Subject: Hand-held AC clamp meter

Hello,

Our customers are electricians who service distribution boards and motors. They need to read the current in a cable without disconnecting it, and then check voltage, resistance and capacitance with the same tool. We would like you to design a digital clamp meter with a trigger-opened jaw. We expect to sell 100,000 a year at a middle price.

It must read up to 600 A AC at 50 to 60 Hz: 300 A continuously and 600 A for a minute. Cables are up to 24 mm over their insulation. The reading has to be the same each time the jaw closes on the same cable. Cabinets are often dark, so both the display and the cable need light.

Safety comes first. The meter must be double insulated to IEC 61010 for 600 V CAT III, including the 6 kV impulse. Its test leads have standard shrouded 4 mm plugs, 20 mm long, set 19 mm apart. A plug may be pushed in with 30 N. It runs on ordinary AAA cells, which must only be reachable with a tool.

People work it with one gloved hand. Opening the jaw fully should take no more than 30 N at the middle of the trigger, and the trigger must survive a 50 N squeeze. The meter should fit within 230 x 90 x 40 mm and weigh no more than 350 g with cells. It is used indoors in the dry, and it will be dropped from 1 m.

We mould plastics and assemble instruments. Assembly is by hand with screwdrivers and soldering irons, and nobody on the line can fit or lap individual jaws.

Regards

**Design reasoning**

**What the brief comes down to**

- Electrical: 600 A through the jaw for a minute, 300 A without limit. Reinforced insulation for 600 V CAT III asks for about 10.5 mm through air and 12 mm along surfaces, from anything live to the hand.
- Mechanical: a 24 mm cable through the mouth, 50 N on the trigger, 30 N on a plug, and a 1 m fall.
- Production: no fitting of jaws, so the magnetic joint must align itself.

**1. Sensing the current: a transformer, with no supply of its own**

A Hall sensor in a gap would also read direct current, which nobody asks for, and it would draw on the cells and drift. A current transformer does neither. The cable is one turn and the winding has 2,000, so 600 A gives 0.3 A. A 2 Ω burden turns that into 0.6 V and loses 0.18 W. With 1,000 turns the same 0.6 V would cost 0.36 W on the board. The burden is never switched out, so the winding cannot be left open.

The wire is 0.22 mm. About 2,000 × 50 mm = 100 m of it has some 46 Ω. At 0.3 A that is 4.1 W, and 250 J in a minute warms 34 g of copper by about 19 K. At 300 A the loss is 1 W. Bare copper fills 62% of the winding room, so the coil must be wound in layers.

The core is a 10.5 mm stack of 0.35 mm M270-35A sheets. The coil's leg is 4.8 mm high, or 50 mm². Driving 0.3 A through 48 Ω takes 14.4 V, which needs 0.65 T there at 50 Hz. Leakage adds to this. I estimate 1.3 T at worst, still to be tested.

**2. One jaw moves, and the coil stays still**

Two moving jaws would each swing half as far, but the coil's leads would then flex at every opening, and there would be a second hinge and a linkage. I fix one jaw, with the coil on its core, and hinge only the other.

The hinge lies at the case's shoulder, and the jaw swings 24°. The mouth is then 27.5 mm. At 20° it would be under 23 mm, too little for the cable. Shut, the window is 28.6 mm wide.

**3. Core faces that find each other**

If the cores were fixed in their plastic, moulding errors would hold the faces apart by a different amount in each meter. A 0.1 mm gap at the tip takes about 40 of the 850 ampere-turns (peak values). So each core floats with 0.25 mm of play, and a foam pad pushes it toward its partner. The ground faces at tip and heel meet before the plastic does, and they are the closed stop. Both tip faces lie 0.5 mm behind plastic, and a collar on the fixed tip enters the moving one.

**4. Trigger and spring**

A torsion spring round the hinge pin would put steel a few millimetres from the core, which may touch a bare conductor. I use a compression spring 21.5 mm below the pin, behind a wall that parts it from the board. It gives about 7.6 N shut and 17 N open. The middle of the trigger's face is 15 mm from the pin, so 17 × 22 / 15 ≈ 25 N opens the jaw if the finger pulls square to the pin's radius. Square to the face the arm is only 11.4 mm, and it takes about 33 N, which is too much. The return spring must be softer; the model doesn't have that yet.

A squeeze of 50 N at the lowest rib, 25 mm from the pin, puts (50 × 25 − 17 × 22) / 15 ≈ 58 N on the open stop. A rib inside the trigger backs the wall there, and another ties the hub to the finger's face.

**5. Keeping the hand from live metal**

- The core counts as live. Both jaw pins are therefore 4 mm acetal dowels; steel ones would carry its potential toward the trigger's slot.
- The jaw halves are welded, and the weld of the fixed one runs down to the hub on its pin.
- A rib on each half of the moving jaw stands between core and slot.
- The winding is tied to the common input. A nylon jacket, about 0.9 mm thick and moulded over the wound bobbin, seals it.
- A guard crosses the case below the jaws, and a horn on the trigger carries it on across the slot.
- The sockets' metal starts 6.5 mm below the face.

**6. Case, cells and door**

Two ABS V0 shells meet at mid-thickness with a 2.8 mm high tongue. Dry use needs no gasket. A 1.2 mm TPE skin covers the foot and much of the sides, for grip and for falls.

Two AAA cells would sag to about 2.2 V and need a converter for the 3 V display. Three in series still give 3.3 V at 1.1 V each, and side by side they take only 32.4 mm of a 54.8 mm body. The door hooks in at its lower end and is held by one M2 screw. Its skirt sits in a groove, which lengthens the way from the door's seam to the cells.

**7. Selector, keys and light**

Six positions, 20° apart, cover off, AC volts, DC volts, amps, ohms and capacitance. A moulded disc with four spring arms clicks in teeth of the front shell, which saves balls and springs. Three silicone keys press carbon-printed studs onto the board. A side lamp lights the display through an acrylic guide. A second lamp stays on the board, and a polycarbonate pipe leads its light about 30 mm to the guard, where it falls on the cable.

**Making it, at 100,000 a year**

- Shells, jaws, door, knob, rotor, disc, bobbin and liners: injection moulded. The shells have 3° of draft and are gated at the foot, where the grip hides the scar.
- Window, light guide and light pipe: moulded in polished tools.
- Grips: a second shot over the shells.
- Jaw halves: ultrasonically welded; a small ridge melts into a locating step.
- Cores: stamped and stacked, with stock on the end faces for grinding.
- Coil: machine wound and varnished, then overmoulded.
- Wipers and cell plates: stamped and plated.
- Springs: coiled. Main board: reflow soldered.
- Sockets: turned in one set-up.
- Keypad: pressed silicone with printed ink.
- Pads, cushions, films and stickers: cut with steel-rule dies.
- Bought: display, cells, acetal pins, M2 insert and screws.

**Assembly**

1. Lay each core with its liner and pad in a front jaw half, and weld on the back half. Slide the finished coil onto the fixed core's leg.
2. Fit window, light pipe, pins and display cushions to the front shell.
3. Add knob, detent disc and rotor with its wipers; drive the knob screw.
4. Lay in the keypad, screw down the board with its display, press in the sockets with their leads on, and solder these to the board.
5. Drop the fixed jaw over its pin and solder its leads. Drop in the moving jaw, slightly open, with its spring. Calibrate.
6. Fit the cell contacts to the rear shell, solder its leads, and close the case with two screws.
7. Add cells, door and stickers, and run the dielectric test.

**Check against the brief**

| Target | Verdict |
|---|---|
| 24 mm cable | Met: mouth 27.5, window 28.6 mm |
| 230 x 90 x 40 mm | Met: 208 x 80 x 35.5 shut; about 210 x 81 open |
| 350 g with cells | Met: 305 g |
| Trigger 30 N | Missed if the finger pushes square to the face: 25 to 33 N calculated, without friction or the spring's tolerance. Needs a softer return spring |
| 50 N squeeze | To be tested |
| 600 A for a minute, 300 A continuous | To be tested; 19 K rise calculated for the minute |
| Same reading at each closing | To be tested |
| 600 V CAT III, 6 kV | Missed: the plastic between core and hand may soften if 600 A lasts. Distances and impulse are to be tested |
| Plugs 20 mm long, 19 mm apart | Met: centres 2 × 9.5 = 19 mm apart, wells 20 mm deep |
| 30 N on a plug | To be tested; ribs behind the sockets take it |
| AAA cells behind a tool | Met: one screw |
| Light on display and cable | Provided; brightness to be tested |
| 1 m drop | To be tested |
| Voltage, resistance, capacitance | Positions provided; accuracy to be tested |
| One gloved hand | To be tested |
| Hand assembly, no fitting of jaws | No jaw is fitted or lapped. Open: welding the jaws takes an ultrasonic welder besides screwdrivers and irons, and we must ask whether you have one |
| Middle price | Not costed |

Weak spots, of which I accept all but the first:

- Some insulation distances through air have little to spare. I estimate 10.8 mm from core to hand with the jaw open, and 10.7 mm from the board's copper to the seam at the trigger. Moulding tolerances may use up what exceeds 10.5 mm. They must be added up before release, and where they do, the barriers at the core made higher or the board's copper set further back.
- A jaw held open for long will creep, by an estimated 2 mm.
- Printed key contacts wear sooner than solid carbon pills.
- The coil and input leads are soldered, so a jaw or socket is not a quick repair.

Another I can't accept: nothing but the rating limits the time at 600 A, and 4.1 W without end may soften the ABS between core and hand. The coil's jacket has about 30 cm² of surface. At 10 W/m²K, 4.1 W would settle it some 140 K above the air round it, less what the core carries off, and ABS softens near 95 °C. Copper 140 K warmer has about 1.55 times the resistance, so at the same 0.3 A the loss would grow to some 6.3 W and the coil would get hotter still. So the need for safe insulation is missed. More turns don't help, as the loss in the same winding room stays the same. Before release, the coil and the plastic round it must be made to bear 600 A until their temperature settles. What has to be worked out is how hot winding, core, jaws and shells then get, with a warm cable in the mouth, and which enamel, pins and plastics bear that and can still be welded. The model doesn't have this change yet: it still has the coil and the ABS described here.

design.py (build123d, millimetres) builds the pieces and their assembly, and ends with product, the parts list, where each made piece names the folder of its shop programs. Its other words: bodies: what moves as one, the first standing still; joins: how the copies of a body hold; joints: a tree, each at 0 in the pose drawn; after: joints that move first; holds_by: the pair that keeps a setting, or hand, or load; stops: copies that meet at the end of a range; springs: their two ends; order: each copy with the way it comes from, and how far; show: about six seconds of the product at work; stands: false if it is held, hung or bolted down; along: threaded on before the wire is fixed; bends: pressed aside as the other moves; in_place: wound, tied or threaded where it sits; limbs: a latch, tab or flap that bends as part of its piece; yearly: how many are made in a year; spec: the ratings, loads, sizes and flows of such a product; tools: tool points with their payload; harnesses: wires and cables with their ends, holds and runs, cut to length. Part 1 of 2:

FILE: design.py
"""Pieces are drawn with x across the meter, y along it from the foot, and z from the seam toward its back."""
import math
from functools import cache

from build123d import *


# Case
HALF_W, FOOT_R, CORNER_R = 27.4, 43, 12
WAIST = [(HALF_W, 96, 100), (25, 119, 120)]  # x, y and radius of each turn of the side
SHOULDER = (28.7, 150)
FACE, EDGE_R, CASE_DRAFT = 15, 4.5, 3  # seam to back and to front
SKIN, WALL, FLOOR = 1.2, 3.4, 2.6  # the grip, and sides and floor with the grip on them
INSIDE = FACE - FLOOR
GUARD_Y, GUARD_R, GUARD_W, GUARD_H = 141.6, 126, 8.5, 16.5
GUARD_REACH, GUARD_BACK, GUARD_FRONT = 31, 30.6, 25  # half its middle line at the seam and at both crests
NECK_H, EAR_Y, THROAT_Y, THROAT_W, THROAT_R = 10.4, 156.5, 150, 30.6, 6.2
BAND_X, BAND_Y, BAND_END = 21.1, 5.4, 79  # inner edge of the grip
SWOOP = [(29, 133.8), (-5.5, 114.8), (-BAND_X, 72)]
SCALLOP_YS, SCALLOP_R, SCALLOP_H = [25.5 + 14.5 * i for i in range(4)], 10, 1.2
PANEL = [(18.6, 97), (18.6, 129), (-2, 115.3), (-14, 97)]  # sunk field for the ratings
PANEL_DEEP = 0.4
CASE_SCREWS, SCREW_WELL, SCREW_SEAT = [(0, 9.5), (0, 124.5)], 5.4, 2
RIB, LIP_T, LIP_H, THROAT_T = 1.5, 1.1, 2.8, 2.5
COVE = 0.5  # inside corners of the mouldings
STICKER_AT, STICKER_D, TAG, FILM = (-12.5, 124), 13.5, (31, 6.5), 0.1

# Jaws
JAW_OUT, JAW_IN, JAW_H, BASE_H, STEP_Y = 27.4, 14.3, 10, 8, 159.5
ARCH_Y, ARCH = 166.3, [(54, 41), (18.5, 49)]  # radius and angle of the outer arcs
WINDOW_Y, WINDOW_TOP = 168, (3.4, 196.8)
TIP_GAP, JAW_EDGE, MARK_AT, MARK = 0.5, 1.5, (21.2, 169.3), (6, 0.8)
HORN_AT, HORN_L, HORN_ANGLE = (28, 145.2), 15.4, 12  # carries the guard on across the trigger's slot
KNEE, CROOK_X, CROOK_Y = ((21.6, 133), (JAW_OUT, 146)), 17.1, 146.8  # where the jaw turns in, and steps round the coil
TRIGGER = [(28.4, 143), (35.8, 124.6), (45.6, 110)]  # the finger's face
TRIGGER_FOOT = [(35.8, 103.7), (19.5, 100.2)]
TRIGGER_RIBS, TRIGGER_RIB_D = [0.32 + 0.16 * i for i in range(4)], 2.2  # along that face
JAW_WALL, JAW_PLAY, CORE_PLAY, TIP_WALL = 1.6, 0.2, 0.25, 3
WELD_STEP, WELD_H, RIDGE, MELT = 0.95, 0.6, (0.5, 0.3), 0.13  # the halves' step, the foot and height of the ridge, and the play that it fills
COLLAR_T, COLLAR_X = 0.9, 1.25  # the fixed tip's collar enters the moving tip, and both core faces lie 0.5 behind plastic
PIVOT, ANCHOR, PIN_D, PIN_L, OPENING = (21, 131), (-CROOK_X, 123.5), 4, 24, 24
HUB_R, PIN_GRIP, PIN_LEAD, DOWEL_AT, DOWEL = 3.5, 0.1, 0.6, (-21, 153), (3, 1.2)
SPRING_Y, SPRING_X, SPRING_L, SPRING_D, SPRING_WIRE, SEAT_L = 109.5, 3, 24, 8, 0.8, 4
BARRIER_T, BARRIER_YS, BARRIER_H = 1.2, (134.5, 144), 2.5  # ribs that lengthen the way from live metal to the hand
POCKET_Y, POCKET_TOP, STOP_ARM, STOP_L, TIE_Y = 99.3, 123, 15, 12.5, 125.6

# Current transformer
CORE_OUT, CORE_IN, CORE_TOP, STACK = 3.8, 2.7, 2.4, 10.5  # depth under the jaw's outer side, inner side and crown
LEG_Y, LEG_H, HEEL_X, TIP_X = 137.6, 4.8, 16.7, 0.75
CORE_KNEE = (20.2, LEG_Y - LEG_H / 2), (JAW_OUT - CORE_OUT, 143.5)
SET_BACK_X, SET_BACK_Y = 18.3, 149  # above its heel the moving core steps back behind the jaw's wall
LINER, LINER_YS, LINER_RIBS = 0.8, (153, 192), (164, 184)
PAD, PAD_Y, PAD_WALL = (14, 8, 1.5), 160.5, 1
COIL_X, COIL_L, TUBE, FLANGE, BUILD, JACKET = -0.2, 29.4, 1, 0.9, 4.2, 0.9
RIM, BOBBIN_L, FLANGE_R = TUBE + BUILD, COIL_L + 2 * (FLANGE + JACKET), FLANGE / 2
LEAD_R, LEAD_SLOT, LEAD_X = 1, (1, 1.4), -7.5  # one corner is left square for the leads and their splices

# Battery door and cells
DOOR_W, DOOR_YS, DOOR_R, DOOR_T, DOOR_GAP = 39.2, (20.6, 80.2), 4.5, 1.6, 0.2
PEAK_W, PEAK_R, DOOR_SCREW = 16, 4.2, (0, 85.7)
PEAK_FLAT = 89.5  # a flat for the gate
DOOR_PANEL, DOOR_PANEL_Y, DOOR_RIB, DOOR_RIB_Y = (32.6, 44), 50.6, (24, 0.5), 35
LEDGE = FACE - DOOR_T
HOOK_W, HOOK_LEG, HOOK_TOE, HOOK_H, INSERT_Z, DOOR_BOSS, WELL_WALL = 10, 2.1, 1.5, 3, 11.8, 7, 1.4
GROOVE, GROOVE_H, SKIRT_PLAY = (1.1, 2.7), 3, 0.25  # the door's skirt makes the way from the seam to the cells about 12 long
SWING_ROOM, SWING_H, SKIRT_LEAD = 0.9, 1.5, 0.6  # at the hook it is shallow and stands off, for the door to swing
FENCE_Z, FENCE_R = 6.5, 2.2  # a fence round the hook's slot laps the sockets' wells
CELL_PITCH, CELL_Z, CELL_L, WELL_Y, WELL_FLOOR = 10.8, 8, 44.3, 51.6, 2.7  # IEC 60086 LR03 cells
PLATE_T, PLATE_W, PLATE_YS, PLATE_R = 0.4, 9.2, (WELL_FLOOR - CELL_Z, 2.2), 0.15
PIP_D, PIP_H, TAIL, BARB, BARB_YS = 1.4, 0.7, (2.6, 4.5), 0.35, (-3.6, -2.2, -1.7)
CELL_SPRING = (3.7, 0.4, 5.6)  # outside, wire, fitted length: it lands within the minus pole's flat of 4.3
WELL_HALF, TAIL_EYE = (PIP_H + CELL_L + CELL_SPRING[2]) / 2, (0, PLATE_YS[0] - TAIL[1] + 1.3)
PLATES = [(CELL_PITCH, -1, 1), (CELL_PITCH / 2, 1, 2), (-CELL_PITCH / 2, -1, 2), (-CELL_PITCH, 1, 1)]  # x, end of the well, cells spanned
CELLS = [(CELL_PITCH, -1), (0, 1), (-CELL_PITCH, -1)]  # x, and the end at which its minus pole lies

# Front and board
BOARD_Z, BOARD_T = -6.5, 1.6
BOARD = [(-22.5, 20.2), (16.2, 20.2), (16.2, 16.3), (22.5, 16.3), (22.5, 96.5), (0.5, 96.5), (0.5, 117.5), (-20.5, 117.5), (-22.5, 96.5)]
BOARD_SCREWS = [(-19, 67), (19, 67), (19.4, 19.4), (-16.5, 103)]
CELL_PADS, COIL_PADS, INPUT_PADS = (-16, 93), (-16.5, 114.5), [(-3.8, 22.7), (20.3, 27)]  # where wires are soldered
DIAL_Y, POSITIONS, INDEX, KNOB_D, KNOB_Z, KNOB_TOP = 80, 6, 20, 28, -14.2, -19  # off, AC volts, DC volts, amps, ohms, capacitance
TRAVEL = (POSITIONS - 1) * INDEX
OFF_ANGLE = 90 - TRAVEL / 2
SHAFT_D, DRIVE_W, DRIVE_KEY, HUB_D, HUB_FLATS = 9.2, 6.4, 3.4, 12, 9.6
LUG_R, LUG_W, STOP_W = 17.4, 6, 7  # the end stops take 0.8 N m
ROTOR_R, ROTOR_ZS, HUB_ZS = 15.5, (-9.7, -8.5), (-12.3, -8.6, -7.4)
TOOTH_RS, DETENT_ZS = (13.3, 14.2), (-12.2, -9.9)
ARM_R, ARM_T, SPOKE_W, NOSE_D, NOSE_X = 11.7, 1.4, 2.4, 2.4, 13  # the detent's arms; each nose is drawn 0.15 into its notch
TRACK_RS, WIPER_ANGLES = (8.5, 12.5), (0, 120, 240)
WIPER_T, WIPER_BASE, WIPER_ARM, WIPER_TIP, WIPER_RISE, WIPER_BEND, WIPER_CORNER, FINGER_W = 0.15, 2.8, 6.2, 1, 18, 0.5, 2, 1.2
WIPER_GAP, WIPER_ROOT = TRACK_RS[1] - TRACK_RS[0] - FINGER_W, -0.5
WIPER_AT = Pos(sum(TRACK_RS) / 2, -WIPER_ARM * math.cos(math.radians(WIPER_RISE)), ROTOR_ZS[1]) * Rot(Z=90)
PEGS, PEG_D = [(-1.6, -1.1), (-1.6, 1.1)], 1.1
KEY_XS, KEY_Y, KEY_D, KEY_PROUD, CONTACT_D, KEY_STROKE = (-12.5, 0, 12.5), 55.5, 6.5, 1, 3.8, 0.8
MAT, KEY_CELL, VENT = (43, 17, 1), (11.2, 10), (1, 0.3)  # walls press on the mat: the way from a key to copper is 12 long
LCD_Y, LCD, LCD_LEDGE, LCD_PINS, LCD_PITCH, LCD_PIN_Y = 33.5, (38, 20, 2.8), 2.5, 16, 2, 11.3
VIEW_Y, VIEW, PANE, GATE_ROOM = LCD_Y - LCD_LEDGE / 2, (32, 14), (37, 19, 1.2), (1.8, 4.5)  # a pocket in the shell takes the vestige of the window's gate
GUIDE, GUIDE_PEGS, CUSHION = (35, 16.4, 2.2), [(3, 7.2), (16.4, 7.2)], (3, 16, 1)
LCD_Z = BOARD_Z - GUIDE[2] - 2 * FILM
SOCKETS, WELL_D, WELL_Z, WELL_T = [(-9.5, 13.5), (9.5, 13.5)], 8.6, 5, 2.5  # shrouded 4 mm plugs 20 long, IEC 61010-031
SOCKET_D, SOCKET_L, SOCKET_BORE, SHANK_D = 5.2, 13.5, 4, 5.8  # the metal lies 6.5 deep, 1 beyond a test finger's reach
BORE_L, DRILL_POINT, SOCKET_EDGE, SOCKET_HEAD, SOCKET_TAIL = 14, 0.7, 0.2, (7, 1), (1.6, 2.5)
LAMP_AT, PIPE, PIPE_ZS, PIPE_END = (-6, 114.5), (5, 1.1), (-7.6, -12.7), 145.8  # the lamp is on the board; a light pipe leads to the guard
PILOT_22, PILOT_26 = 1.8, 2.15  # for thread-forming screws

MIN, MID, MAX = Align.MIN, Align.CENTER, Align.MAX
ON, UNDER = (MID, MID, MIN), (MID, MID, MAX)


def block(outline, z0, z1, taper=1, edge=0):
    """The outline at z0, narrowing by its draft toward z1, where its edge may be rounded."""
    start = Plane((0, 0, z0), z_dir=(0, 0, z1 - z0))
    with BuildPart() as solid:
        for face in outline.faces():
            prism = extrude(Pos(Z=z0) * face, abs(z1 - z0), dir=start.z_dir, mode=Mode.PRIVATE).solid()
            add(prism.draft([f for f in prism.faces() if abs(f.normal_at().Z) < 0.5], start, taper) if taper else prism)
        if edge:
            fillet(solid.edges().filter_by_position(Axis.Z, z1 - 0.01, z1 + 0.01), edge)
    return solid.part


def discs(d, *places):
    with BuildSketch() as sketch, Locations(*places):
        Circle(d / 2)
    return sketch.sketch


def slabs(w, h, *places, r=0):
    with BuildSketch() as sketch, Locations(*places):
        RectangleRounded(w, h, r) if r else Rectangle(w, h)
    return sketch.sketch


def area(x0, x1, y0, y1):
    return slabs(x1 - x0, y1 - y0, ((x0 + x1) / 2, (y0 + y1) / 2))


def band(y0=0, y1=220):
    return area(-50, 50, y0, y1)


def polar(r, angle, y=0):
    return r * math.cos(math.radians(angle)), y + r * math.sin(math.radians(angle))


def grown(outline, by):
    """The outline moved out by so much, in lines and true arcs."""
    if not by:
        return outline
    wire = outline.face().outer_wire().offset_2d(by, kind=Kind.INTERSECTION)
    edges = [e if e.geom_type in (GeomType.LINE, GeomType.CIRCLE) else Edge.make_three_point_arc(e @ 0, e @ 0.5, e @ 1) for e in wire.edges()]
    with BuildSketch() as sketch:
        make_face(edges)
    return sketch.sketch


def corners(sketch, *points):
    return [sketch.vertices().sort_by_distance((*p, 0))[0] for p in points]


# ---------------------------------------------------------------- jaws and current transformer
@cache
def arch(knee, out=0, top=0):
    """The right half of the jaws' outline, so far under their side and their crown."""
    start = (JAW_OUT - out, ARCH_Y + out - top)
    with BuildSketch() as outside:
        with BuildLine():
            Polyline((-20, knee[0][1]), *knee, start)
            side = JernArc(start, (0, 1), ARCH[0][0] - out, ARCH[0][1])
            crown = JernArc(side @ 1, side % 1, ARCH[1][0] - out, ARCH[1][1])
            Polyline(crown @ 1, (-20, (crown @ 1).Y), (-20, knee[0][1]))
        make_face()
    return outside.sketch


@cache
def window():
    with BuildSketch() as inside:
        with BuildLine():
            Polyline(WINDOW_TOP, (-25, WINDOW_TOP[1]), (-25, LEG_Y + LEG_H / 2 + CORE_IN), (JAW_IN, LEG_Y + LEG_H / 2 + CORE_IN), (JAW_IN, WINDOW_Y))
            TangentArc((JAW_IN, WINDOW_Y), WINDOW_TOP, tangent=(0, 1))
        make_face()
        fillet(corners(inside, WINDOW_TOP), 2.5)
    return inside.sketch


@cache
def limb():
    """The right jaw from tip to heel."""
    return arch(KNEE) - window() - area(-30, TIP_GAP / 2, 120, 220) - area(-30, CROOK_X, 120, CROOK_Y)


@cache
def core_half(by=0):
    """The right half of the core's ring, grown by so much."""
    return grown(arch(CORE_KNEE, CORE_OUT, CORE_TOP), by) - grown(window(), CORE_IN - by)


def core_outline(moving, stock=0):
    """The fixed core carries the straight leg; both are ground at tip and heel."""
    if moving:
        knee, recess = area(HEEL_X, JAW_OUT - CORE_OUT, LEG_Y - LEG_H / 2, SET_BACK_Y), area(0, SET_BACK_X, LEG_Y + LEG_H / 2, SET_BACK_Y)
        return core_half() + knee - recess - area(-30, TIP_X - stock, 120, 220) - area(-30, HEEL_X - stock, 120, WINDOW_Y)
    return core_half().mirror(Plane.YZ) - area(HEEL_X + stock, 30, 120, 220) - area(TIP_X + stock, 30, WINDOW_Y, 220)


def round_tip(x0, x1, by, below=0, taper=0.7):
    """A half of the core's section at the tip, grown by so much."""
    top = arch(KNEE).bounding_box().max.Y - CORE_TOP
    return block(area(x0, x1, WINDOW_TOP[1] + CORE_IN - by - below, top + by), 0, STACK / 2 + by, taper)


@cache
def trigger_face():
    return Edge.make_three_point_arc(*TRIGGER)


@cache
def jaw_outline(moving):
    with BuildSketch() as jaw:
        if moving:
            with BuildLine():
                add(trigger_face())
                ThreePointArc(TRIGGER[2], *TRIGGER_FOOT)
                Polyline(TRIGGER_FOOT[1], (TRIGGER_FOOT[1][0], 125), (CROOK_X, PIVOT[1] - 1), (CROOK_X, 143), TRIGGER[0])
            make_face()
            fillet(corners(jaw, TRIGGER[2]), 2.5)
            with Locations(HORN_AT):
                SlotOverall(HORN_L, GUARD_W - 0.5, rotation=HORN_ANGLE)
            add(limb())
            fillet(corners(jaw, (JAW_OUT, 149), (29, 141.3), (TRIGGER_FOOT[1][0], 125)), 0.6)
        else:
            with BuildLine():  # a tail runs past the coil to the pin
                eye = CenterArc(ANCHOR, KNEE[0][0] - CROOK_X, 180, 270)
                Polyline(eye @ 1, (-CROOK_X, KNEE[0][1]), (-KNEE[0][0], KNEE[0][1]), eye @ 0)
            make_face()
            add(limb().mirror(Plane.YZ))
    return jaw.sketch


def seat_outline(long=2):
    half = SPRING_D / 2 + 0.3
    return area(-RIB, long, -half - RIB, half + RIB) - area(0, long + 1, -half, half)


def spring_seat(floor, long=2):
    """A pocket for the return spring's end at the origin, open toward +x."""
    return block(seat_outline(long), floor, 0, 0.5) + block(area(-1, 2, -0.6, 0.6), floor, SPRING_D / 2 + 0.3, 0)


@cache
def jaw_half(moving):
    outline, way, pin = jaw_outline(moving), 1 if moving else -1, PIVOT if moving else ANCHOR
    upper, low = limb() if moving else limb().mirror(Plane.YZ), block(band(y1=STEP_Y), -1, FACE, 0)
    tip = area(-TIP_WALL, TIP_WALL, WINDOW_Y, 220)
    with BuildPart() as jaw:
        add(block(outline & band(y1=STEP_Y + 5), 0, BASE_H, edge=JAW_EDGE) & low)
        add(block(upper - band(y1=STEP_Y - 5), 0, JAW_H, edge=JAW_EDGE) - low)
        add(block(slabs(*MARK, (way * MARK_AT[0], MARK_AT[1]), r=0.35), JAW_H, JAW_H + 0.3, 0))  # the conductor's centre
        if moving:
            add(block(discs(TRIGGER_RIB_D, *[trigger_face() @ t - Vector(0.3, 0.2) for t in TRIGGER_RIBS]), 0, BASE_H - 1.4, edge=0.8))
            add(block(area(CROOK_X + 0.2, CROOK_X + 0.2 + BARRIER_T, *BARRIER_YS), BASE_H - JAW_EDGE, BASE_H + BARRIER_H, 0.5))  # between the core and the trigger's slot
        else:
            add(round_tip(-1, COLLAR_X, CORE_PLAY + COLLAR_T))
            add(block(discs(DOWEL[0], DOWEL_AT), BASE_H, BASE_H + DOWEL[1], 0, 0.3))
        add(block(grown(outline, -JAW_WALL) & band(y1=STEP_Y + 5), 0, BASE_H - JAW_WALL, edge=0.7 if moving else 0.45) & Pos(Y=JAW_WALL) * low, mode=Mode.SUBTRACT)
        add(block(grown(upper, -JAW_WALL) - band(y1=STEP_Y - 5) - tip, 0, JAW_H - JAW_WALL, edge=JAW_WALL / 2) - Pos(Y=JAW_WALL) * low, mode=Mode.SUBTRACT)
        for y in LINER_RIBS:  # ribs, hub and seats
            add(block(band(y - 0.6, y + 0.6) & grown(upper, -1), JAW_H - JAW_WALL, STACK / 2 + LINER + JAW_PLAY, 0.5))
        add(block(discs(2 * HUB_R, pin), BASE_H - JAW_WALL, 0))
        add(block(discs(PIN_D + (0.3 if moving else 0.2), pin), 0, BASE_H, 0.6), mode=Mode.SUBTRACT)
        add(block(grown(core_outline(moving, 1), CORE_PLAY), 0, STACK / 2 + JAW_PLAY, 0.7), mode=Mode.SUBTRACT)  # windows in which the core floats
        if moving:
            add(round_tip(-1, COLLAR_X + TIP_GAP, CORE_PLAY + COLLAR_T + 0.25, 0.3), mode=Mode.SUBTRACT)  # the tip rises as it opens
            add(block(area(18, 23, 102.5, SPRING_Y + 5), 0, SPRING_D / 2 + 0.8), mode=Mode.SUBTRACT)
            add(spring_seat(BASE_H - JAW_WALL).moved(Location((SPRING_X + SPRING_L, SPRING_Y), 180)))
            add(block(area(TRIGGER_FOOT[1][0] + 1, SPRING_X + SPRING_L + 1, PIVOT[1] - STOP_ARM - 1, PIVOT[1] - STOP_ARM + 0.2), BASE_H - JAW_WALL, 0, 0.5))  # backs the wall at the open stop
            add(block((band(TIE_Y - 0.6, TIE_Y + 0.6) + area(0, PIVOT[0] + 1, TIE_Y, PIVOT[1] - HUB_R + 0.8)) & grown(outline, -1), BASE_H - JAW_WALL, 0, 0.5))  # ties the hub to the finger's face
    return jaw.part


def make_jaw(moving, back):
    """The halves are welded along a step in the wall. The back half's ridge is drawn as moulded; it melts into the step's play."""
    outline, way = jaw_outline(moving), 1 if moving else -1
    wall = lambda a, b: grown(outline, -a) - grown(outline, -b)
    side = lambda play: area(24 - play, 50, POCKET_Y, 160) if moving else area(-50, play - 19.5, ANCHOR[1] + HUB_R - play, 160)
    seam = lambda play: band(CROOK_Y + 2 - play) + side(play) - area(play - TIP_WALL - 0.5, TIP_WALL + 0.5 - play, 190, 220)
    pad_wall = lambda play: slabs(PAD_WALL + 2 * play, PAD[0] + 2 * play, (way * (JAW_OUT - WELD_STEP - 0.08 - PAD_WALL / 2), PAD_Y))
    with BuildPart() as jaw:
        if back:
            add(jaw_half(moving))
            add(block(wall(WELD_STEP, JAW_WALL + 0.2) & seam(0.2), 0, WELD_H + MELT), mode=Mode.SUBTRACT)
            add(block(wall(JAW_WALL - RIDGE[0], JAW_WALL) & seam(0), WELD_H + MELT, WELD_H + MELT - RIDGE[1], 35))
            add(block(pad_wall(0.06), 0, PAD[1] / 2 + 0.4, 0.5), mode=Mode.SUBTRACT)
        else:
            add(jaw_half(moving).mirror(Plane.XY))
            add(block(wall(WELD_STEP + 0.05, JAW_WALL) & seam(0), 0, WELD_H))
            add(block(pad_wall(0), 0, PAD[1] / 2 + 0.2, 0.5))  # it holds the pad clear of the second half
            add(block(pad_wall(0), 0, JAW_WALL - JAW_H - 0.2, 0.5) - block(band(y1=STEP_Y + 1), JAW_WALL - BASE_H - 0.2, -JAW_H, 0))
    return jaw.part


def make_moving_jaw_back():
    return make_jaw(moving=True, back=True)


def make_moving_jaw_front():
    return make_jaw(moving=True, back=False)


def make_fixed_jaw_back():
    return make_jaw(moving=False, back=True)


def make_fixed_jaw_front():
    return make_jaw(moving=False, back=False)


def make_moving_core(stock=0):
    with BuildPart() as core:
        extrude(core_outline(True, stock), STACK / 2, both=True)
    return core.part


def make_fixed_core(stock=0):
    with BuildPart() as core:
        extrude(core_outline(False, stock), STACK / 2, both=True)
    return core.part


def make_core_liner():
    low, high = LINER_YS
    with BuildPart() as liner:
        add(block(core_half(LINER + 0.1) & band(low, high), STACK / 2, -STACK / 2 - LINER, 0.5))
        add(block(core_half(0.1) & band(low - 1, high + 1), STACK / 2, -STACK / 2, 0.5), mode=Mode.SUBTRACT)
    return liner.part


def make_core_pad():
    with BuildPart() as pad:
        extrude(slabs(*PAD[:2], (0, 0), r=0.5), PAD[2])
    return pad.part


def round_leg(by):
    """The section of the core's leg, grown by so much."""
    return slabs(STACK + 2 * by, LEG_H + 2 * by, (0, 0), r=max(by, 0.3))


def coil_outline(by=0):
    """A flange, grown by so much."""
    w, h = STACK / 2 + RIM + by, LEG_H / 2 + RIM + by
    with BuildSketch() as outline:
        Rectangle(2 * w, 2 * h)
        fillet(corners(outline, (w, h), (w, -h), (-w, h)), RIM + by)
        fillet(corners(outline, (-w, -h)), LEAD_R + by)
    return outline.sketch


def make_bobbin():
    with BuildPart() as bobbin:
        extrude(coil_outline(), COIL_L / 2 + FLANGE, both=True)
        fillet(bobbin.edges().filter_by(Plane.XY), FLANGE_R)
        extrude(coil_outline(1), COIL_L / 2, both=True, mode=Mode.SUBTRACT)
        extrude(round_leg(TUBE), BOBBIN_L / 2, both=True)
        fillet(bobbin.edges(Select.NEW), FLANGE_R)
        with Locations(Location((-STACK / 2 - RIM, -LEG_H / 2 - RIM), 45)):  # each lead is anchored in a slot
            Box(LEAD_SLOT[1], LEAD_SLOT[0], BOBBIN_L, align=(MIN, MID, MID), mode=Mode.SUBTRACT)
        for end in -1, 1:
            add(block(round_leg(0.2), end * BOBBIN_L / 2, 0, 0.5), mode=Mode.SUBTRACT)
    return bobbin.part


def make_coil_jacket():
    """Moulded over the wound bobbin and fused to its flanges and tube: solid, reinforced insulation from the core and the throat."""
    with BuildPart() as jacket:
        for end in -1, 1:
            add(block(coil_outline(JACKET + 0.1), 0, end * BOBBIN_L / 2, 0.5, FLANGE_R + JACKET))
        add(make_bobbin(), mode=Mode.SUBTRACT)
        extrude(round_leg(RIM), COIL_L / 2, both=True, mode=Mode.SUBTRACT)
        extrude(round_leg(TUBE), BOBBIN_L, both=True, mode=Mode.SUBTRACT)
    return jacket.part


def make_coil():
    with BuildPart() as coil:
        extrude(round_leg(RIM), COIL_L / 2, both=True)
        extrude(round_leg(TUBE), COIL_L, both=True, mode=Mode.SUBTRACT)
        fillet(coil.edges(Select.NEW), FLANGE_R)
    return coil.part


# ---------------------------------------------------------------- case
def footed(half, y):
    """The round foot that starts at height y, as far as half to each side."""
    top = y + FOOT_R - math.sqrt(FOOT_R**2 - half**2)
    return (-half, top), (0, y), (half, top)


@cache
def case_outline(inset=0):
    foot = footed(HALF_W, 0)
    side = [foot[2], *[(x, y) for x, y, _ in WAIST], SHOULDER]
    with BuildSketch() as case:
        with BuildLine():
            ThreePointArc(*foot)
            Polyline(*side, *[(-x, y) for x, y in side[::-1]])
        make_face()
        for x, y, r in [(*foot[2], CORNER_R), *WAIST]:
            fillet(corners(case, (x, y), (-x, y)), r)
    return grown(case.sketch, -inset)


def above_guard(by=0):
    return discs(2 * (GUARD_R - by), (0, GUARD_Y + GUARD_R))


@cache
def case_body(inset=0, floor=0):
    return block(case_outline(inset), 0, FACE - floor, CASE_DRAFT, EDGE_R - inset) - block(above_guard(), -1, 20, 0)


def guard(crest, wall=0):
    with BuildPart() as bead:
        for z, reach, width in (0, GUARD_REACH, GUARD_W), (GUARD_H - wall, crest, GUARD_W - 1):
            angle = math.degrees(math.asin(reach / GUARD_R))
            with BuildSketch(Plane.XY.offset(z)):
                with BuildLine(mode=Mode.PRIVATE):
                    line = CenterArc((0, GUARD_Y + GUARD_R), GUARD_R, 270 - angle, 2 * angle)
                SlotArc(line, width - 2 * wall)
        loft(ruled=True)
        fillet(bead.edges().group_by(Axis.Z)[-1], 3.3 - wall)
    return bead.part


@cache
def bare_zone():
    """Where the hard shell shows: the panel on its face, and the guard."""
    foot = footed(BAND_X, BAND_Y)
    with BuildSketch() as zone:
        with BuildLine():
            ThreePointArc(*foot)
            ThreePointArc(*SWOOP)
            Line(SWOOP[2], foot[0])
            Polyline(foot[2], (BAND_X, BAND_END - 10), (BAND_X + 1, BAND_END), (40, BAND_END), (40, SWOOP[0][1]), SWOOP[0])
        make_face()
        fillet(corners(zone, foot[0], foot[2]), 5)
        fillet(corners(zone, (BAND_X + 1, BAND_END)), 2.5)
        add(above_guard(-GUARD_W / 2 - 1.6) & band())
    return block(zone.sketch, 0, FACE + 1, 0.7)


@cache
def skin():
    return case_body().fuse(*[block(discs(2 * SCALLOP_R, (s * (HALF_W + SCALLOP_H - SCALLOP_R), y)), 0, FACE - 1.5, 4.5, 5) for s in (-1, 1) for y in SCALLOP_YS]) - case_body(SKIN, SKIN) - bare_zone()


def trigger_slot():
    return block(area(JAW_IN - 0.3, 50, POCKET_Y, 170), 0, BASE_H + JAW_PLAY)


def coil_room(by=0):
    """What the coil's upper edge takes from the guard."""
    return Pos(0, LEG_Y + LEG_H / 2, STACK / 2) * Rot(Y=90) * Cylinder(RIM + JACKET + 0.35 + by, 2 * (CROOK_X - 0.1 + by), mode=Mode.PRIVATE)


def rooted(outline, taper=1):
    """A rib or boss from the shell's floor to the seam, with a cove round its root."""
    with BuildPart() as rib:
        add(block(grown(outline, COVE + 0.1), INSIDE, INSIDE + 0.2, 0))
        add(block(outline, INSIDE + 0.1, 0, taper))
        fillet(rib.edges(Select.NEW), COVE)
    return rib.part


@cache
def shell_half(crest):
    """What both shells share: body, hollow guard, neck, the trigger's pocket and the pins' bosses."""
    ceiling = BASE_H + JAW_PLAY
    with BuildSketch() as neck:
        add(area(-JAW_OUT, JAW_OUT, GUARD_Y, EAR_Y) & above_guard(1))
        add(slabs(THROAT_W, 30, (0, THROAT_Y + 15), r=THROAT_R), mode=Mode.SUBTRACT)
        fillet(corners(neck, (-JAW_OUT, EAR_Y), (JAW_OUT, EAR_Y)), 1.1)
    with BuildPart() as shell:
        add(case_body())
        add(bare_zone(), mode=Mode.INTERSECT)
        add(case_body(SKIN, SKIN))
        add(guard(crest))
        add(block(neck.sketch, 0, NECK_H, edge=0.8))
        add(case_body(WALL, FLOOR), mode=Mode.SUBTRACT)
        add(guard(crest, 2), mode=Mode.SUBTRACT)
        add(block(area(-CROOK_X - 0.4, CROOK_X + 0.4, GUARD_Y, THROAT_Y - THROAT_T), 0, ceiling), mode=Mode.SUBTRACT)
        add(coil_room(), mode=Mode.SUBTRACT)
        add(block(discs(2 * HUB_R, PIVOT, ANCHOR), INSIDE + 0.2, ceiling) & case_body(SKIN + 0.2, SKIN))
        add(block(discs(DOWEL[0] + 0.1, DOWEL_AT), 0, BASE_H + DOWEL[1] + JAW_PLAY, 0), mode=Mode.SUBTRACT)  # keeps the fixed jaw from turning on its pin
        add(trigger_slot(), mode=Mode.SUBTRACT)
        add(block(grown(jaw_outline(False), 0.1) & area(-40, 0, 115, 165), 0, ceiling), mode=Mode.SUBTRACT)
        with BuildSketch(mode=Mode.PRIVATE) as pocket:  # parts the trigger from the board
            add(area(SPRING_X - RIB, HALF_W - WALL + 0.5, POCKET_Y - RIB, POCKET_Y) + area(SPRING_X - RIB, SPRING_X, POCKET_Y - RIB, POCKET_TOP))
            with Locations(Location(PIVOT, -OPENING)), Locations((TRIGGER_FOOT[1][0] - PIVOT[0] + 0.1, -STOP_ARM)):
                Rectangle(STOP_L, RIB, align=(MAX, MID))  # the open stop
        add(rooted(pocket.sketch, 0.5))
        add(spring_seat(INSIDE + 0.2, SEAT_L).moved(Location((SPRING_X, SPRING_Y))))
    return shell.part


def lip(play=0):
    """The front shell's tongue, along the rim, the throat and the spring's seat."""
    rim = case_outline(WALL - LIP_T - play) - case_outline(WALL + 3 * play) - band(POCKET_TOP + 1 + play) - area(0, 50, POCKET_Y - 3 + play, EAR_Y)
    throat = slabs(2 * JAW_IN - 1 + 10 * play, LIP_T + 2 * play, (0, THROAT_Y - THROAT_T + LIP_T / 2))
    seat = Pos(SPRING_X, SPRING_Y) * grown(seat_outline(SEAT_L), 2 * play - 0.12)  # the spring's whole end bears on the front shell
    return block(rim + throat, 0, LIP_H + 2 * play, 0) + block(seat, 0, SPRING_D / 2 + 2 * play, 0.5)


def door_outline(gap=0):
    low, high = DOOR_YS
    with BuildSketch() as door:
        add(slabs(DOOR_W, high - low, (0, (low + high) / 2), r=DOOR_R))
        Polygon((-PEAK_W / 2, high), (PEAK_W / 2, high), (0, DOOR_SCREW[1] + 2 * PEAK_R), align=None)
        fillet(door.vertices().sort_by(Axis.Y)[-1], PEAK_R)
    return grown(door.sketch, gap)


def well(wall, lower=0):
    """The cells' well grown by a wall, and by so much more at its lower end."""
    return slabs(3 * CELL_PITCH + 2 * wall, 2 * (WELL_HALF + PLATE_T + wall) + lower, (0, WELL_Y - lower / 2), r=wall)


def make_rear_shell():
    with BuildSketch() as panel:
        with BuildLine():
            Polyline(PANEL[3], *PANEL[:2])
            ThreePointArc(*PANEL[1:])
        make_face()
        fillet(panel.vertices(), 1.5)
    with BuildSketch() as cradle:  # a slot for each plate and a window to each cell
        add(slabs(7.4, 2 * WELL_HALF + 0.4, *[(x, WELL_Y) for x, _ in CELLS]))
        for x, end, cells in PLATES:
            add(slabs(PLATE_W + (cells - 1) * CELL_PITCH + 0.4, PLATE_T + 0.3, (x, WELL_Y + end * (WELL_HALF + PLATE_T / 2 - 0.05))))
    with BuildPart() as tub:  # the outside of the door's groove and of the cells' well
        add(block(well(GROOVE[1] + WELL_WALL, SWING_ROOM), INSIDE, LEDGE - GROOVE_H - WELL_WALL, edge=2 * COVE))
        add(block(well(WELL_WALL + 0.2), INSIDE, WELL_FLOOR - WELL_WALL, edge=2 * COVE))
        fillet(tub.edges(Select.NEW), COVE)
    half, toe, heel = HOOK_W / 2 + 0.3, DOOR_YS[0] - HOOK_TOE - 0.3, WELL_Y - WELL_HALF - PLATE_T - GROOVE[0]
    hook_slot = area(-half, half, DOOR_YS[0] - DOOR_GAP, heel)
    with BuildSketch() as hook_room:
        add(area(-half, half, toe, heel - COVE))
        fillet(hook_room.vertices().group_by(Axis.Y)[0], COVE)
    with BuildSketch() as fence:
        add(area(-half - BARRIER_T, half + BARRIER_T, toe - BARRIER_T, heel))
        fillet(fence.vertices().group_by(Axis.Y)[0], FENCE_R)
    tail_slots = slabs(TAIL[0] + 0.4, 1, *[(x, WELL_Y + end * (WELL_HALF + PLATE_T - 0.5)) for x, end, cells in PLATES if cells == 1])
    with BuildPart() as shell:
        add(shell_half(GUARD_BACK))
        add(lip(0.1), mode=Mode.SUBTRACT)
        add(block(panel.sketch, FACE, FACE - PANEL_DEEP, 0), mode=Mode.SUBTRACT)
        # coned holes for the jaws' pins, and ribs behind the sockets' heads
        with Locations(*[(*p, BASE_H + JAW_PLAY) for p in (PIVOT, ANCHOR)]):
            Cylinder(PIN_D / 2 + 0.05, PIN_L / 2 - BASE_H, align=ON, mode=Mode.SUBTRACT)
            Cone(PIN_D / 2 + PIN_LEAD, PIN_D / 2, PIN_LEAD, align=ON, mode=Mode.SUBTRACT)
        add(block(slabs(1.2, 4, *[(x + s * 2.7, y) for x, y in SOCKETS for s in (-1, 1)]), INSIDE, WELL_Z + WELL_T + SOCKET_HEAD[1] + 0.2))
        # wells for the case screws
        add([rooted(discs(SCREW_WELL + 2 * WELL_WALL, p)) for p in CASE_SCREWS])
        add(block(discs(SCREW_WELL, *CASE_SCREWS), FACE, SCREW_SEAT, 0.5), mode=Mode.SUBTRACT)
        add(block(discs(3, *CASE_SCREWS), 0, SCREW_SEAT, 0), mode=Mode.SUBTRACT)
        # the door's ledge, the cells' well and the insert's boss
        add(block(door_outline(WELL_WALL), INSIDE + 0.3, LEDGE - WELL_WALL, 0))
        add(tub.part)
        add(block(fence.sketch, INSIDE, FENCE_Z, 0.5))
        add(block(discs(DOOR_BOSS + 3, DOOR_SCREW), INSIDE, INSERT_Z - WELL_WALL))
        add(block(discs(6.2, DOOR_SCREW), INSIDE, INSERT_Z - 6.6))
        add(block(door_outline(DOOR_GAP), FACE, LEDGE, 0.5), mode=Mode.SUBTRACT)
        add(block(slabs(3 * CELL_PITCH, 2 * WELL_HALF - 2.4, (0, WELL_Y), r=2 * COVE), LEDGE, WELL_FLOOR, 0.5, COVE), mode=Mode.SUBTRACT)
        add(block(cradle.sketch, LEDGE, WELL_FLOOR, 0.5), mode=Mode.SUBTRACT)
        add(block(slabs(1.2, 36, (-CELL_PITCH / 2, WELL_Y), (CELL_PITCH / 2, WELL_Y)), WELL_FLOOR, WELL_FLOOR + 2.5, 0))  # ribs between the cells
        add(block(discs(DOOR_BOSS + 0.4, DOOR_SCREW), LEDGE, INSERT_Z, 0), mode=Mode.SUBTRACT)
        add(block(discs(3, DOOR_SCREW), INSERT_Z, INSERT_Z - 5.4, 0), mode=Mode.SUBTRACT)
        add(block(well(GROOVE[1], SWING_ROOM) - well(GROOVE[0]), LEDGE, LEDGE - GROOVE_H, 0.5, COVE), mode=Mode.SUBTRACT)
        add(block(hook_slot, LEDGE, LEDGE - GROOVE_H - WELL_WALL, 0), mode=Mode.SUBTRACT)
        add(block(hook_room.sketch, LEDGE - WELL_WALL, FENCE_Z, -0.5), mode=Mode.SUBTRACT)
        add(block(tail_slots, WELL_FLOOR, 0, 0), mode=Mode.SUBTRACT)
    return shell.part


def pipe_hole(long=6):
    return block(slabs(PIPE[0] + 0.2, long, (LAMP_AT[0], GUARD_Y + long / 2)), PIPE_ZS[1] - 0.1, PIPE_ZS[1] + PIPE[1] + 0.1, 0)


def make_front_shell():
    dial, teeth = (0, DIAL_Y), 360 // INDEX
    with BuildSketch() as detent:
        add(discs(2 * ROTOR_R + 0.4, dial))
        Polygon(*[polar(TOOTH_RS[1 - i % 2], i * INDEX / 2, DIAL_Y) for i in range(2 * teeth)], align=None, mode=Mode.SUBTRACT)
    with BuildSketch() as stops:  # the rotor's lug meets these
        for angle, way, side in (OFF_ANGLE, -1, MAX), (OFF_ANGLE + TRAVEL, 1, MIN):
            with Locations(Location(dial, angle)), Locations((0, way * LUG_W / 2)):
                Rectangle(LUG_R + 1, STOP_W, align=(MIN, side))
        add(discs(2 * LUG_R + 0.4, dial) - discs(2 * ROTOR_R + 0.1, dial), mode=Mode.INTERSECT)
    with BuildSketch() as ticks, Locations(dial), PolarLocations(KNOB_D / 2 + 2.5, POSITIONS, OFF_ANGLE, POSITIONS * INDEX):
        Rectangle(2.5, 1)
    with BuildPart() as shell:
        add(shell_half(GUARD_FRONT).mirror(Plane.XY))
        add(lip())
        # screw bosses
        add(block(discs(6, *CASE_SCREWS), -INSIDE - 0.3, 0))
        add(block(discs(PILOT_26, *CASE_SCREWS), 0, -11, 0.5), mode=Mode.SUBTRACT)
        add(block(discs(4.8, *BOARD_SCREWS), -INSIDE - 0.3, BOARD_Z))
        add(block(discs(PILOT_22, *BOARD_SCREWS), BOARD_Z, -INSIDE, 0.5), mode=Mode.SUBTRACT)
        add(block(discs(PIN_D - PIN_GRIP, PIVOT, ANCHOR), -BASE_H, -PIN_L / 2, 0), mode=Mode.SUBTRACT)
        # wells for the plugs' shrouds
        add(block(discs(WELL_D + 3.5, *SOCKETS), -INSIDE, WELL_Z + WELL_T))
        add(block(discs(WELL_D, *SOCKETS), -FACE, WELL_Z, 0.5), mode=Mode.SUBTRACT)
        add(block(discs(SHANK_D - PIN_GRIP, *SOCKETS), WELL_Z, WELL_Z + WELL_T, 0), mode=Mode.SUBTRACT)
        # selector
        add(block(detent.sketch, -INSIDE, ROTOR_ZS[0] - 0.3, 0))
        add(block(stops.sketch, -INSIDE, ROTOR_ZS[1], 0.5))
        add(block(discs(KNOB_D + 0.8, dial), -FACE, KNOB_Z + 0.2, 0), mode=Mode.SUBTRACT)
        add(block(discs(SHAFT_D + 0.25, dial), -FACE, -INSIDE, 0), mode=Mode.SUBTRACT)
        add(block(ticks.sketch, -FACE, -FACE + 0.3, 0), mode=Mode.SUBTRACT)
        # keys, display and light pipe
        add(block(discs(KEY_D + 0.5, *[(x, KEY_Y) for x in KEY_XS]), -FACE, -INSIDE, 0), mode=Mode.SUBTRACT)
        add(block(slabs(2 * KEY_XS[2] + KEY_CELL[0] + 2.6, KEY_CELL[1] + 2.6, (0, KEY_Y)) - slabs(*KEY_CELL, *[(x, KEY_Y) for x in KEY_XS]), -INSIDE, BOARD_Z - MAT[2] + 0.1))
        add(block(slabs(1.2, 12, *[(s * (LCD[0] / 2 + 0.9), VIEW_Y) for s in (-1, 1)]) + slabs(20, 1.2, (0, LCD_Y - LCD[1] / 2 - 0.9)), -INSIDE, LCD_Z - 0.5, 0))  # frame the glass
        add(block(slabs(PANE[0] + 0.3, PANE[1] + 0.3, (0, VIEW_Y), r=2.1) + slabs(*GATE_ROOM, (PANE[0] / 2, VIEW_Y), r=0.5), -FACE, -FACE + PANE[2], 0), mode=Mode.SUBTRACT)
        add(block(slabs(*VIEW, (0, VIEW_Y), r=1), -FACE, -INSIDE, 0), mode=Mode.SUBTRACT)
        add(block(area(LAMP_AT[0] - PIPE[0] / 2 - 0.3, LAMP_AT[0] + PIPE[0] / 2 + 0.3, LAMP_AT[1] - 5, GUARD_Y + 1), -INSIDE, PIPE_ZS[1], 0), mode=Mode.SUBTRACT)
        add(pipe_hole(), mode=Mode.SUBTRACT)
    return shell.part


def make_rear_grip():
    with BuildPart() as grip:
        add(skin())
        add(block(discs(SCREW_WELL, CASE_SCREWS[1]), FACE, SCREW_SEAT, 0.5), mode=Mode.SUBTRACT)
        add(trigger_slot(), mode=Mode.SUBTRACT)
    return grip.part


def make_front_grip():
    with BuildPart() as grip:
        add(skin().mirror(Plane.XY))
        add(trigger_slot().mirror(Plane.XY), mode=Mode.SUBTRACT)
    return grip.part


def make_battery_door():
    skirt = well(GROOVE[1] - SKIRT_PLAY, SWING_ROOM) - well(GROOVE[0] + SKIRT_PLAY, SWING_ROOM)
    with BuildPart() as door:
        add(block(well(GROOVE[1] - SKIRT_PLAY, SWING_ROOM), LEDGE, LEDGE - GROOVE_H + SKIRT_PLAY, 0))  # the skirt and its lead-in
        chamfer(door.edges().group_by(Axis.Z)[0], SKIRT_LEAD)
        add(block(well(GROOVE[0] + SKIRT_PLAY, SWING_ROOM) + band(y1=WELL_Y - WELL_HALF), LEDGE, 0, 0), mode=Mode.SUBTRACT)
        add(block(skirt, LEDGE, LEDGE - SWING_H, 0))
        add(block(door_outline() & band(y1=PEAK_FLAT), LEDGE, FACE, edge=0.3))
        add(block(slabs(*DOOR_PANEL, (0, DOOR_PANEL_Y), r=1.5), FACE, FACE - PANEL_DEEP, 0), mode=Mode.SUBTRACT)
        add(block(slabs(*DOOR_RIB, (0, DOOR_RIB_Y)), FACE - PANEL_DEEP, FACE - 0.1, 0))
        add(block(discs(DOOR_BOSS, DOOR_SCREW), LEDGE, INSERT_Z))
        add(block(discs(4.8, DOOR_SCREW), FACE, LEDGE - 0.2, 0), mode=Mode.SUBTRACT)
        add(block(discs(2.4, DOOR_SCREW), FACE, INSERT_Z, 0), mode=Mode.SUBTRACT)
        with Locations((0, DOOR_YS[0], LEDGE - HOOK_H)):  # the hook
            Box(HOOK_W, HOOK_LEG, HOOK_H, align=(MID, MIN, MIN))
            Box(HOOK_W, HOOK_TOE, HOOK_H - WELL_WALL - DOOR_GAP, align=(MID, MAX, MIN))
    return door.part


def make_round_sticker():
    with BuildPart() as sticker:
        Cylinder(STICKER_D / 2, FILM, align=ON)
    return sticker.part


def make_serial_sticker():
    with BuildPart() as sticker:
        extrude(slabs(*TAG, (0, 0), r=0.6), FILM)
    return sticker.part


# ---------------------------------------------------------------- battery contacts
def plate_corners(cells):
    """A barb on each edge bites into the slot; a terminal has a tail through the floor."""
    half, (low, high) = (PLATE_W + (cells - 1) * CELL_PITCH) / 2, PLATE_YS
    tail = [(TAIL[0] / 2, low - TAIL[1]), (TAIL[0] / 2, low)] if cells == 1 else []
    side = [*tail, (half, low), (half, BARB_YS[0]), (half + BARB, BARB_YS[1]), (half + BARB, BARB_YS[2]), (half, BARB_YS[2]), (half, high)]
    return side + [(-x, y) for x, y in side[::-1]]


def make_plate(cells):
    with BuildPart() as plate:
        with BuildSketch() as outline:
            Polygon(*plate_corners(cells), align=None)
            fillet(outline.vertices(), PLATE_R)
        extrude(amount=PLATE_T)
        for z, mode in (PLATE_T, Mode.ADD), (0, Mode.SUBTRACT):  # a pip at each cell
            with Locations((0, 0, z)), GridLocations(CELL_PITCH, 0, cells, 1):
                Cone(PIP_D / 2 + PIP_H, PIP_D / 2, PIP_H, align=ON, mode=mode)
        if cells == 1:
            with Locations(TAIL_EYE):
                Hole(0.5)
    return plate.part


def make_cell_bridge():
    return make_plate(2)


def make_cell_terminal():
    return make_plate(1)


def make_spring(outer, wire, length):
    with BuildPart() as spring:
        Cylinder(outer / 2, length, align=ON)
        Hole(outer / 2 - wire)
    return spring.part


def make_cell_spring():
    return make_spring(*CELL_SPRING)


def make_return_spring():
    return make_spring(SPRING_D, SPRING_WIRE, SPRING_L)


# ---------------------------------------------------------------- selector, keys, display, sockets
def drive(play=0):
    """A square with one corner cut, so that it fits one way."""
    return slabs(DRIVE_W + 2 * play, DRIVE_W + 2 * play, (0, 0)) - Rot(Z=45) * area(DRIVE_KEY + play, DRIVE_W, -DRIVE_W, DRIVE_W)


def knob_bar():
    return slabs(KNOB_D - 2, 5.4, Location((0, 0), OFF_ANGLE), r=2.4)


def make_knob():
    top, bar = KNOB_Z - 1.6, knob_bar()
    with BuildPart() as knob:
        add(block(discs(KNOB_D, (0, 0)), KNOB_Z, top, edge=0.6))
        add(block(bar, top + 0.5, KNOB_TOP, 3, 1))
        add(block(grown(bar, -1.6) - discs(SHAFT_D, (0, 0)), KNOB_Z, KNOB_TOP + 1.5, 2), mode=Mode.SUBTRACT)
        add(block(slabs(5, 0.9, Location(polar(9, OFF_ANGLE), OFF_ANGLE)), KNOB_TOP, KNOB_TOP + 0.3, 0), mode=Mode.SUBTRACT)  # the pointer
        add(block(discs(SHAFT_D, (0, 0)), KNOB_Z, HUB_ZS[0] - 0.05, 0))
        add(block(drive(), HUB_ZS[0] - 0.05, HUB_ZS[1], 0.5))
        add(block(discs(PILOT_22, (0, 0)), HUB_ZS[1], KNOB_TOP + 2, 0.5), mode=Mode.SUBTRACT)
    return knob.part


def hub(by=0):
    return discs(HUB_D + 2 * by, (0, 0)) & slabs(HUB_FLATS + 2 * by, 2 * HUB_D, (0, 0))


def make_detent_disc():
    """Flats on the rotor's hub turn it; a nose on each spring arm rides over the shell's greased teeth. Two arms lead and two trail, so it clicks alike both ways."""
    front, back = DETENT_ZS
    rim, gap = discs(2 * ARM_R + ARM_T, (0, 0)), polar(ARM_R, INDEX / 2)[1]
    with BuildSketch() as outline:
        add(rim - discs(2 * ARM_R - ARM_T, (0, 0)) - band(-gap, gap) + (slabs(SPOKE_W, 30, (0, 0)) & rim))
        fillet(corners(outline, *[(x * SPOKE_W / 2, y * (ARM_R - ARM_T)) for x in (-1, 1) for y in (-1, 1)]), 1)
        add(hub(1.5), rotation=-INDEX / 2)
        add(hub(0.05), rotation=-INDEX / 2, mode=Mode.SUBTRACT)
        with PolarLocations(0, 2), PolarLocations(NOSE_X - 0.6, 2, -INDEX / 2, 2 * INDEX):
            SlotCenterToCenter(1.2, NOSE_D)
    with BuildPart() as disc:
        add(block(outline.sketch, back, front, 0))
        with Locations((0, 0, front)):  # leads the noses in
            Cone(TOOTH_RS[1] - 0.5, TOOTH_RS[1] + 2.5, 3, align=ON, mode=Mode.INTERSECT)
    return disc.part


def make_rotor(staked=True):
    front, back = ROTOR_ZS
    lug = Rot(Z=OFF_ANGLE) * area(0, LUG_R + 1, -LUG_W / 2, LUG_W / 2) & discs(2 * LUG_R, (0, 0))
    with BuildPart() as rotor:
        add(block(discs(2 * ROTOR_R - 0.4, (0, 0)) + lug, front, back, 0))
        add(block(hub(), front, HUB_ZS[0], 0, 0.4))
        add(block(discs(HUB_D, (0, 0)), back, HUB_ZS[2], 0))
        add(block(drive(0.05), HUB_ZS[0], HUB_ZS[1], 0.5), mode=Mode.SUBTRACT)
        Hole(1.2)
        with Locations(*[Rot(Z=a) * WIPER_AT * Pos(*p) for a in WIPER_ANGLES for p in PEGS]):
            Cylinder(PEG_D / 2, WIPER_T if staked else 1.35, align=ON)
            if staked:
                with Locations((0, 0, WIPER_T)):
                    Cylinder(0.85, 0.5, align=ON)
    return rotor.part

def wiper_line():
    """The middle of the strip, seen from its side."""
    crest = Vector(polar(WIPER_ARM, WIPER_RISE, WIPER_T / 2))
    with BuildLine() as line:
        FilletPolyline((-WIPER_BASE, WIPER_T / 2), (0, WIPER_T / 2), crest, crest + Vector(polar(WIPER_TIP, -WIPER_RISE)), radius=WIPER_BEND + WIPER_T / 2)
    return line.wire()


def make_wiper():
    with BuildPart() as wiper:
        with BuildSketch(Plane.XZ):
            trace(wiper_line(), WIPER_T)
        extrude(amount=WIPER_GAP / 2 + FINGER_W, both=True)
        fillet(wiper.edges().filter_by(Axis.Z).group_by(Axis.X)[0], WIPER_CORNER)
        add(block(area(WIPER_ROOT, 10, -WIPER_GAP / 2, WIPER_GAP / 2) + discs(PEG_D + 0.1, *PEGS), -1, 5, 0), mode=Mode.SUBTRACT)
    return wiper.part


def make_keypad():
    """Drawn from the board up: each key stands on a thin cone, which returns it. Carbon ink on its stud bridges two pads of the board."""
    r, top = KEY_D / 2, FACE + BOARD_Z + KEY_PROUD
    with BuildPart() as key:
        with BuildSketch(Plane.XZ) as section:
            Polygon((0, KEY_STROKE), (CONTACT_D / 2, KEY_STROKE), (2.1, 2.4), (r - 0.75, 2.4), (4.1, MAT[2] - 0.25), (4.1, 0), (4.8, 0), (4.8, MAT[2]), (r, 2.6), (r - 0.1, top), (0, top), align=None)
            fillet(corners(section, (r, top)), 1)
        revolve(axis=Axis.Z)
    with BuildPart() as keypad:
        extrude(slabs(*MAT[:2], (0, 0), r=1), MAT[2])
        with Locations(*[(x, 0) for x in KEY_XS]):
            Hole(4.5)
            add(key.part)
        Box(MAT[0], *VENT, align=ON, mode=Mode.SUBTRACT)  # lets the air out
    return keypad.part


def make_window():
    with BuildPart() as window:
        extrude(slabs(*PANE[:2], (0, 0), r=2), PANE[2])
    return window.part


def make_light_guide():
    """White dots printed on its back, closer with the distance from the lamp, turn the light toward the glass."""
    with BuildPart() as guide:
        add(block(slabs(*GUIDE[:2], (0, 0), r=0.5), 0, -GUIDE[2]))
        add(block(discs(1.8, *GUIDE_PEGS), 0, BOARD_T, 0))
    return guide.part


def reflector_corners():
    """It ends short of the guide's pegs."""
    x, low, high = GUIDE[0] / 2, -GUIDE[1] / 2, GUIDE_PEGS[0][1] - 1
    return [(-x, low), (x, low), (x, high), (-x, high)]


def make_reflector():
    with BuildPart() as film:
        with BuildSketch() as outline:
            Polygon(*reflector_corners(), align=None)
            fillet(outline.vertices(), 0.5)
        extrude(amount=FILM)
    return film.part


def make_diffuser():
    with BuildPart() as film:
        extrude(slabs(*GUIDE[:2], (0, 0), r=0.5), FILM)
    return film.part


def make_display_cushion():
    with BuildPart() as cushion:
        extrude(slabs(*CUSHION[:2], (0, 0), r=0.5), CUSHION[2])
    return cushion.part


def make_light_pipe():
    """Seen from its side: the foot faces the lamp, and a mirror at 45 degrees turns the light along the blade."""
    (foot, floor), t, y = PIPE_ZS, PIPE[1], LAMP_AT[1] - PIPE[1] / 2
    with BuildSketch() as side:
        Polygon((y, foot), (y, floor + t), (y + t, floor), (PIPE_END, floor), (PIPE_END, floor + t), (y + t, floor + t), (y + t, foot), align=None)
        fillet(corners(side, (y + t, floor + t)), 0.4)
    with BuildPart() as pipe:
        for end in -1, 1:
            add(block(side.sketch, 0, end * PIPE[0] / 2, 0.5))
    return pipe.part


def make_main_board():
    with BuildPart() as board:
        with BuildSketch() as outline:
            Polygon(*BOARD, align=None)
            fillet(corners(outline, *BOARD[:-1]), 1)
            add(discs(2.4, *BOARD_SCREWS) + discs(5.5, (0, DIAL_Y)) + discs(2, *[(x, VIEW_Y + y) for x, y in GUIDE_PEGS]), mode=Mode.SUBTRACT)
            with Locations((0, LCD_Y + LCD_PIN_Y)), GridLocations(LCD_PITCH, 0, LCD_PINS, 1):
                Circle(0.45, mode=Mode.SUBTRACT)
        extrude(amount=BOARD_T)
    return board.part


def make_input_socket():
    """Pressed in from behind with its lead on; its head lies between the two shells."""
    with BuildPart() as socket:
        Cylinder(SHANK_D / 2, WELL_T, align=ON)  # knurled against turning, with a lead-in
        Cone(SOCKET_D / 2, SOCKET_D / 2 + WELL_T, WELL_T, align=ON, mode=Mode.INTERSECT)
        Cylinder(SOCKET_D / 2, SOCKET_L, align=UNDER)
        with Locations((0, 0, WELL_T)):
            Cylinder(SOCKET_HEAD[0] / 2, SOCKET_HEAD[1], align=ON)
            Cylinder(SOCKET_TAIL[0] / 2, SOCKET_HEAD[1] + SOCKET_TAIL[1], align=ON)
        with Locations((0, 0, -SOCKET_L)):
            Cylinder(SOCKET_BORE / 2, BORE_L, align=ON, mode=Mode.SUBTRACT)
            with Locations((0, 0, BORE_L)):
                Cone(SOCKET_BORE / 2, 0, DRILL_POINT, align=ON, mode=Mode.SUBTRACT)
        chamfer(socket.edges().group_by(Axis.Z)[0], SOCKET_EDGE)
    return socket.part
